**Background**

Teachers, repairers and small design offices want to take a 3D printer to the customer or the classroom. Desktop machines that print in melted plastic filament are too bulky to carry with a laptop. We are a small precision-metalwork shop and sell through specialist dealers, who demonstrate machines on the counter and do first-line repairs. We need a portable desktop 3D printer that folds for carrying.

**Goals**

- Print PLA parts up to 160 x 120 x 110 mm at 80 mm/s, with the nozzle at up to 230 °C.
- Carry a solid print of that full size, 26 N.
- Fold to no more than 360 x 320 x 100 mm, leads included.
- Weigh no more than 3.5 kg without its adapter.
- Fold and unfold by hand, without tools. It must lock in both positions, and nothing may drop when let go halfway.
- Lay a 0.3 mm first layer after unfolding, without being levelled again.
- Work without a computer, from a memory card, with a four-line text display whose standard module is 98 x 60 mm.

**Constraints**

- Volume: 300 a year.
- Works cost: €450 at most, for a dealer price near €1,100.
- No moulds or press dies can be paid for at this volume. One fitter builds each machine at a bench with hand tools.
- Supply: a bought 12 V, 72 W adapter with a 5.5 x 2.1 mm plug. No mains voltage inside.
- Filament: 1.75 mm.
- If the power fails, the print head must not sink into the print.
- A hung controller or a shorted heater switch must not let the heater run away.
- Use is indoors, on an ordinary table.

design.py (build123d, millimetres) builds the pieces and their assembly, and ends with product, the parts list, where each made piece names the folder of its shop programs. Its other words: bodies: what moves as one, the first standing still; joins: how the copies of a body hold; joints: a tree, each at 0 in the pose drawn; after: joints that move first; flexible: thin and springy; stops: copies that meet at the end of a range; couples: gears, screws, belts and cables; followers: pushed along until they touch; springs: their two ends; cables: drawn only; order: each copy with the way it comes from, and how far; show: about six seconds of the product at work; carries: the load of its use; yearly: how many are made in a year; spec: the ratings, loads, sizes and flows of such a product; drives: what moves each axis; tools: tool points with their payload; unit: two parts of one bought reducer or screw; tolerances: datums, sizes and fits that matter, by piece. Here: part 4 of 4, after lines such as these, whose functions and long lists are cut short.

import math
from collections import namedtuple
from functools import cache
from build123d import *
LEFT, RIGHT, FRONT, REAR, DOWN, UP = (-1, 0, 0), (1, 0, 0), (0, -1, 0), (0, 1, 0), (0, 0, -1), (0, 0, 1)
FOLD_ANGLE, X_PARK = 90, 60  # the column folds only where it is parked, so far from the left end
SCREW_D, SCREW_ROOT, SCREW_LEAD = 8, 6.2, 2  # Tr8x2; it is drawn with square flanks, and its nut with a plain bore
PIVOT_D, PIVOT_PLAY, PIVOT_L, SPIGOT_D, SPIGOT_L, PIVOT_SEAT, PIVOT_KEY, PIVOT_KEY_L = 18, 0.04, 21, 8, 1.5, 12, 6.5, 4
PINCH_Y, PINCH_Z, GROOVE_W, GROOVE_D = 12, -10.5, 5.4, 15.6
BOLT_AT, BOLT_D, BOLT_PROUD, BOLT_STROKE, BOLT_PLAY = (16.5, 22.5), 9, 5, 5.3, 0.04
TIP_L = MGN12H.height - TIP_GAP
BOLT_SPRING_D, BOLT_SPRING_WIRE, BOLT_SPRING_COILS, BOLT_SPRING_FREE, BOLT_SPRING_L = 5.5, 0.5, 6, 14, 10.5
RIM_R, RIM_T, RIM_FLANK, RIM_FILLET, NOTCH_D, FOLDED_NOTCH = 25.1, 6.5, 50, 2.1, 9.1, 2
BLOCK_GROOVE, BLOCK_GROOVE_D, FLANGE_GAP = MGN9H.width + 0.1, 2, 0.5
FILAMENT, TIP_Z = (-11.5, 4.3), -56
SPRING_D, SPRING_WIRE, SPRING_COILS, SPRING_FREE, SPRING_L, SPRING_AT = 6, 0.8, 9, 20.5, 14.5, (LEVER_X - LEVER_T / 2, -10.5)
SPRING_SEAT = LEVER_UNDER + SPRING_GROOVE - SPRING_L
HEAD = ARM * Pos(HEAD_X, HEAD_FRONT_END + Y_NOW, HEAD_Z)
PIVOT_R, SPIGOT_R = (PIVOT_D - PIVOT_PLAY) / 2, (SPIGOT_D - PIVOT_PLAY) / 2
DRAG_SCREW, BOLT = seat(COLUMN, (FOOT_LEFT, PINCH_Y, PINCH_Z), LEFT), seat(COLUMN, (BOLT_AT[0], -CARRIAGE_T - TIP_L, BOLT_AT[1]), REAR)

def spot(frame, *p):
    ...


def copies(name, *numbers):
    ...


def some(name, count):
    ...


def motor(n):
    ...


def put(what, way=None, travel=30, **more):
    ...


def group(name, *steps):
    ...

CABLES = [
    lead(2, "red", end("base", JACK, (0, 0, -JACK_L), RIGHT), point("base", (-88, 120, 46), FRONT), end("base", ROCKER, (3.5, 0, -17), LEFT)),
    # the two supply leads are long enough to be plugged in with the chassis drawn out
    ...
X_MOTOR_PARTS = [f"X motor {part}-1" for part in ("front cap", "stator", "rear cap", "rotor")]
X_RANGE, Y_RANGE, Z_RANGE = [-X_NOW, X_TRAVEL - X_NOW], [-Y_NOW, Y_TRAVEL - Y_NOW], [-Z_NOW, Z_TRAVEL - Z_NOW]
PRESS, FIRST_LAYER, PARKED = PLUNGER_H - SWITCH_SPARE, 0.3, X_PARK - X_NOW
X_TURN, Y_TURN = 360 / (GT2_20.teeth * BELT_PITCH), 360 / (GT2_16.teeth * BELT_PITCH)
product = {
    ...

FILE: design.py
    "couples": [{"follows": "x pulley", "drive": "x", "ratio": X_TURN, "between": ["X pulley-1", "X belt holder-1"], "belt": "X belt-1"},
                {"follows": "x idler", "drive": "x pulley", "between": ["X idler wheel-1", "X pulley-1"], "belt": "X belt-1"},
                {"follows": "y pulley", "drive": "y", "ratio": Y_TURN, "between": ["Y pulley-1", "Y belt clamp-1"], "belt": "Y belt-1"},
                {"follows": "y idler", "drive": "y pulley", "between": ["Y idler wheel-1", "Y pulley-1"], "belt": "Y belt-1"},
                {"follows": "pinch roller", "drive": "feed", "between": ["Roller outer ring-1", "Drive wheel-1"], "friction": True},  # in use the filament lies between them
                {"follows": "z screw", "drive": "z", "ratio": -360 / SCREW_LEAD, "between": ["Lead screw-1", "Lead nut-1"], "unit": True}],
    "followers": [{"joint": f"{axis} plunger", "between": [f"Switch plunger-{n}", striker], "toward": -1} for n, (axis, striker) in enumerate(zip("xyz", ("X belt holder-1", "Head bracket-1", "Home adjuster-1")), 1)],
    "springs": [{"copy": "Feed spring-1", "from": ["head", spot(HEAD, *SPRING_AT, SPRING_SEAT)], "to": ["lever", spot(HEAD, *SPRING_AT, SPRING_SEAT + SPRING_L)]},
                {"copy": "Bolt spring-1", "from": ["carriage", spot(BOLT, 0, 0, TIP_L - BOLT_SPRING_L)], "to": ["fold bolt", spot(BOLT, 0, 0, TIP_L)]}],
    # Peak is a motor's holding torque through its pulley or its screw (at 30%), rated about two thirds of that
    "drives": [{"joint": "x", "by": ["X motor stator-1", "X motor rotor-1"], "rated": 30, "peak": 44, "speed": 80},
               {"joint": "y", "by": ["Motor stator-2", "Motor rotor-2"], "rated": 19, "peak": 27, "speed": 80},
               {"joint": "z", "by": ["Motor stator-1", "Motor rotor-1"], "rated": 90, "peak": 130, "speed": 8},
               {"joint": "feed", "by": ["Motor stator-3", "Motor rotor-3"], "rated": 0.1, "peak": 0.14, "speed": 400}],  # on the wheel's 7 mm groove: 28 N, 40 at peak, and 25 mm/s
    "tools": [{"on": "Nozzle-1", "at": spot(HEAD, *FILAMENT, TIP_Z), "payload_kg": 0.05}],  # the pull of the filament
    "cables": CABLES,
    "order": [
        group("x motor", put(X_MOTOR_PARTS), put("X pulley-1", REAR, 20), put("Hub screw, thread lock-1", DOWN, 10)),
        group("x carriage", put("X belt holder-1"), put(some("Holder insert", 2), REAR, 8), put("X carriage-1", REAR, 10), put(some("Holder screw", 2), REAR, 15), put(copies("Locating dowel", 3, 4, 5), REAR, 12)),
        group("x unit", put("X rail support-1"), put("Cable bush-1", FRONT, 12), put("@x motor", FRONT, 25), put(some("X motor screw", 4), REAR, 15), put(some("Locating dowel", 2), REAR, 10), put(["X rail-1", "X block-1"], REAR, 15),
              put(copies("X rail screw", 1, 2, 6, 7, 8), REAR, 15), put(copies("X rail screw", 3, 4, 5), REAR, 15, aside={"X block-1": [70, 0, 0]}), put(some("X stop dowel", 2), REAR, 10),
              put(["X idler wheel-1", "X idler hub-1"], REAR, 12), put("Idler axle, thread lock-1", REAR, 20), put("X belt-1", in_place="wound"),  # the idler goes on inside the belt's loop
              put(["Home switch-1", "Switch plunger-1"], REAR, 10), put(copies("Switch screw", 1, 2), REAR, 15), put(copies("Switch nut", 1, 2), FRONT, 6),
              put("@x carriage", REAR, 20), put(some("X block screw", 4), REAR, 15), put("Pivot-1", REAR, 10), put("Pivot screw, thread lock-1", REAR, 32),
              put("Bolt spring-1", REAR, 22), put("Fold bolt-1", REAR, 25)),
        group("duct", put("Cable duct-1"), put("Chain end-2", UP, 25), put(copies("Chain screw", 3, 4), REAR, 8)),
        group("anchor", put("Chain anchor-1"), put("Chain end-1", FRONT, 10), put(some("Chain screw", 2), FRONT, 12)),
        group("floor", put("Floor-1"), put(some("Clinch nut", 4) + some("Standoff", 4), UP, 10), put(copies("Clinch nut", 5, 6, 7), DOWN, 5), put(copies("Clinch nut", 8, 9), FRONT, 5),
              put("Controller-1", UP, 10), put(some("Controller screw", 4), UP, 10), put("@anchor", UP, 10), put(some("Anchor screw", 2), UP, 10)),
        group("panel board", put("Panel board-1"), put(["Encoder body-1", "Encoder shaft-1"], FRONT, 10)),
        group("front", put("Front panel-1"), put(some("Panel insert", 8), REAR, 8), put(some("Spacer", 8), REAR, 10), put("Display-1", REAR, 15), put("@panel board", REAR, 30), put(some("Post screw", 8), REAR, 20),
              put("Knob-1", FRONT, 12), put("Set screw-1", DOWN, 10)),
        group("z motor", put(motor(1)), put("Coupling-1", UP, 15), put("Hub screw, thread lock-3", RIGHT, 10)),
        group("y motor", put(motor(2)), put("Y pulley-1", RIGHT, 20), put("Hub screw, thread lock-2", REAR, 10)),
        group("feed motor", put(motor(3)), put("Drive wheel-1", LEFT, 15), put("Short hub screw, thread lock-2", UP, 10)),
        group("lift", put("Z carriage-1"), put(["Home switch-2", "Switch plunger-2"], RIGHT, 20), put(copies("Switch screw", 3, 4), RIGHT, 20), put(copies("Switch nut", 3, 4), LEFT, 6),
              put("@y motor", LEFT, 25), put(some("Y motor screw", 2), RIGHT, 25), put(["Home switch-3", "Switch plunger-3"], REAR, 10), put(some("Z switch screw", 2), REAR, 15), put("Locating dowel-6", RIGHT, 10)),
        group("arm", put("Arm-1"), put(["Y rail-1", "Y block-1"], UP, 15), put(copies("Y rail screw", 1, 2, 3, 5, 6, 7, 8, 9, 10), UP, 15), put("Y rail screw-4", UP, 15, aside={"Y block-1": [0, 40, 0]}),
              put(["Y idler wheel-1", "Y idler hub-1"], LEFT, 20), put("Idler axle, thread lock-2", RIGHT, 20), put("Idler nut-1", LEFT, 10)),
        group("lever", put("Feed lever-1"), put(["Roller inner ring-1", "Roller outer ring-1"], DOWN, 12), put("Roller axle-1", LEFT, 18)),

        group("hot end", put("Heater block-1"), put("Nozzle-1", DOWN, 12), put("Heat break-1", UP, 10), put(["Heater cartridge-1", *some("Thermistor", 2)], LEFT, 22), put(copies("Set screw", 3, 4, 5), DOWN, 8),
              put("Heat sink-1", UP, 30), put("Set screw-2", REAR, 12), put("Sink pin-1", RIGHT, 10)),
        group("housing", put("Head housing-1"), put(["Fan frame-1", "Fan rotor-1"], FRONT, 15), put(some("Fan screw", 4), FRONT, 18), put("Feed spring-1", UP, 15)),
        group("z guide", put("Z rail support-1"), put("Z stop dowel-1", RIGHT, 10), put(["Z rail-1", "Z block-1"], RIGHT, 15), put(copies("Z rail screw", 1, 2, 3, 4, 7, 8), RIGHT, 15),
              put(copies("Z rail screw", 5, 6), RIGHT, 15, aside={"Z block-1": [0, 0, -50]})),
        group("column", put("Column foot-1"), put("Upright stop screw, thread lock-1", DOWN, 25), put("@z motor", DOWN, 45), put(some("Z motor screw", 4), UP, 20), put("Adjuster nut-1", UP, 10),
              put("Home adjuster-1", UP, 20), put("@z guide", LEFT, 20), put(some("Bar screw", 2), LEFT, 15),
              put("@lift", REAR, 60, path=[[BLOCK_GROOVE_D + 1, 0, 0], [0, -70, 0]]), put(some("Z block screw", 4), RIGHT, 40), put(["Lead screw-1", "Lead nut-1"], UP, 175), put(some("Nut screw", 2), UP, 15),
              put("Short hub screw, thread lock-1", RIGHT, 10), put("Screw guide-1", UP, 10), put(some("Guide screw", 2), UP, 15), put("@arm", RIGHT, 30),
              put(some("Long Y motor screw", 2) + some("Arm screw", 2), RIGHT, 30), put("Levelling screw, thread lock-1", UP, 12),
              put("Y belt-1", in_place="wound"),  # it is laid round pulley and idler as the arm goes on
              put("Head bracket-1", RIGHT, 35), put(some("Y block screw, thread lock", 4), UP, 10), put("Y belt clamp-1", LEFT, 25), put(some("Clamp screw, thread lock", 2), DOWN, 12),
              put("@feed motor", RIGHT, 35), put("Feed motor screw-1", LEFT, 10), put("Lever bush-1", LEFT, 10), put("@lever", LEFT, 22), put("Lever washer-1", LEFT, 8), put("Lever screw, thread lock-1", LEFT, 28),
              put("@hot end", LEFT, 30), put("Sink screw-1", LEFT, 30), put("@housing", LEFT, 40), put("Housing screw-1", LEFT, 15), put("Cable tie-1", in_place="tied"),
              put("Column wall-1", UP, 220), put(some("Wall screw", 3), LEFT, 12), put("Cheek-1", REAR, 80), put(copies("Cheek washer", 3, 4), RIGHT, 5), put(some("Cheek screw", 2) + some("Cap screw", 2), RIGHT, 12),
              put(copies("Cheek washer", 1, 2), LEFT, 6), put(some("Cap nut", 2), LEFT, 6)),
        # The chassis is wired in the open: the leads are laid in fork and duct from below, then in chain and clip, and plugged in from above.
        group("chassis", put("@x unit"), put("@column", REAR, 260), put("Drag washer-1", LEFT, 12), put("Disc springs-1", LEFT, 12), put("Drag screw, thread lock-1", LEFT, 45),
              put(["Foot clip spacer-1", "Arm clip spacer-1"], REAR, 20), put(copies("Cable clip", 2, 3), REAR, 10), put(["Foot clip screw-1", "Arm clip screw-1"], REAR, 30),
              put("@duct", DOWN, 25), put(some("Duct screw", 2), DOWN, 10),
              put("@floor", DOWN, 30), put(some("Tab screw", 2), REAR, 15), put("Cable clip-1", UP, 10), put("Clip screw-1", UP, 10)),
        put("Base shell-1"), put(["Power socket-1", "Power switch-1"], LEFT), put("Socket nut-1", RIGHT, 15),
        put("@chassis", REAR, 260), put("Support screw-1", UP, 12), put(some("Leg shim", 2), REAR, 20), put(copies("Support screw", 2, 3), DOWN, 12), put(some("Floor screw", 4), DOWN, 12),
        put("@front", FRONT, 30), put("Panel screw-1", LEFT, 12), put("Panel screw-2", RIGHT, 12), put(copies("Panel screw", 3, 4), DOWN, 12), put(some("Rubber foot", 4), DOWN, 5),
    ],
    "show": [{"move": {"z": Z_RANGE[0] + FIRST_LAYER, "x": -25, "y": -15}, "seconds": 1},
             *[{"move": {axis: to, "feed": 190 * k, "fan": 1440 * k}, "seconds": 0.6, "steady": True} for k, (axis, to) in enumerate((("x", 60), ("y", 55), ("x", -25), ("y", -15)), 1)],
             {"move": {"z": Z_RANGE[1], "x": PARKED, "y": 0}, "seconds": 1}, {"move": {"fold bolt": BOLT_STROKE}, "seconds": 0.2}, {"move": {"fold": FOLD_ANGLE}, "seconds": 0.8},
             {"move": {"fold bolt": BOLT_PROUD - FOLDED_NOTCH}, "seconds": 0.2}, {"move": {"fold bolt": BOLT_STROKE}, "seconds": 0.2}, {"move": {"fold": 0}, "seconds": 0.6}, {"move": {"fold bolt": 0}, "seconds": 0.2}],
    "carries": [{"on": ["Base shell-1"], "newtons": 26}],  # a solid print of the full size
    "tolerances": {"Column foot": {"general": "ISO 2768-mK", "features": [{"at": [0, PINCH_Y / 2, PIVOT_D / 2], "size": "H7", "ra": 1.6}]},
                   "Pivot": {"general": "ISO 2768-mK", "features": [{"at": [PIVOT_R, 0, PINCH_Y / 2], "size": "h7", "ra": 0.8}]}},
    "spec": {"grams": 3000, "volts": 12, "watts": 72, "hot": {"Heater cartridge-1": 230}},
}
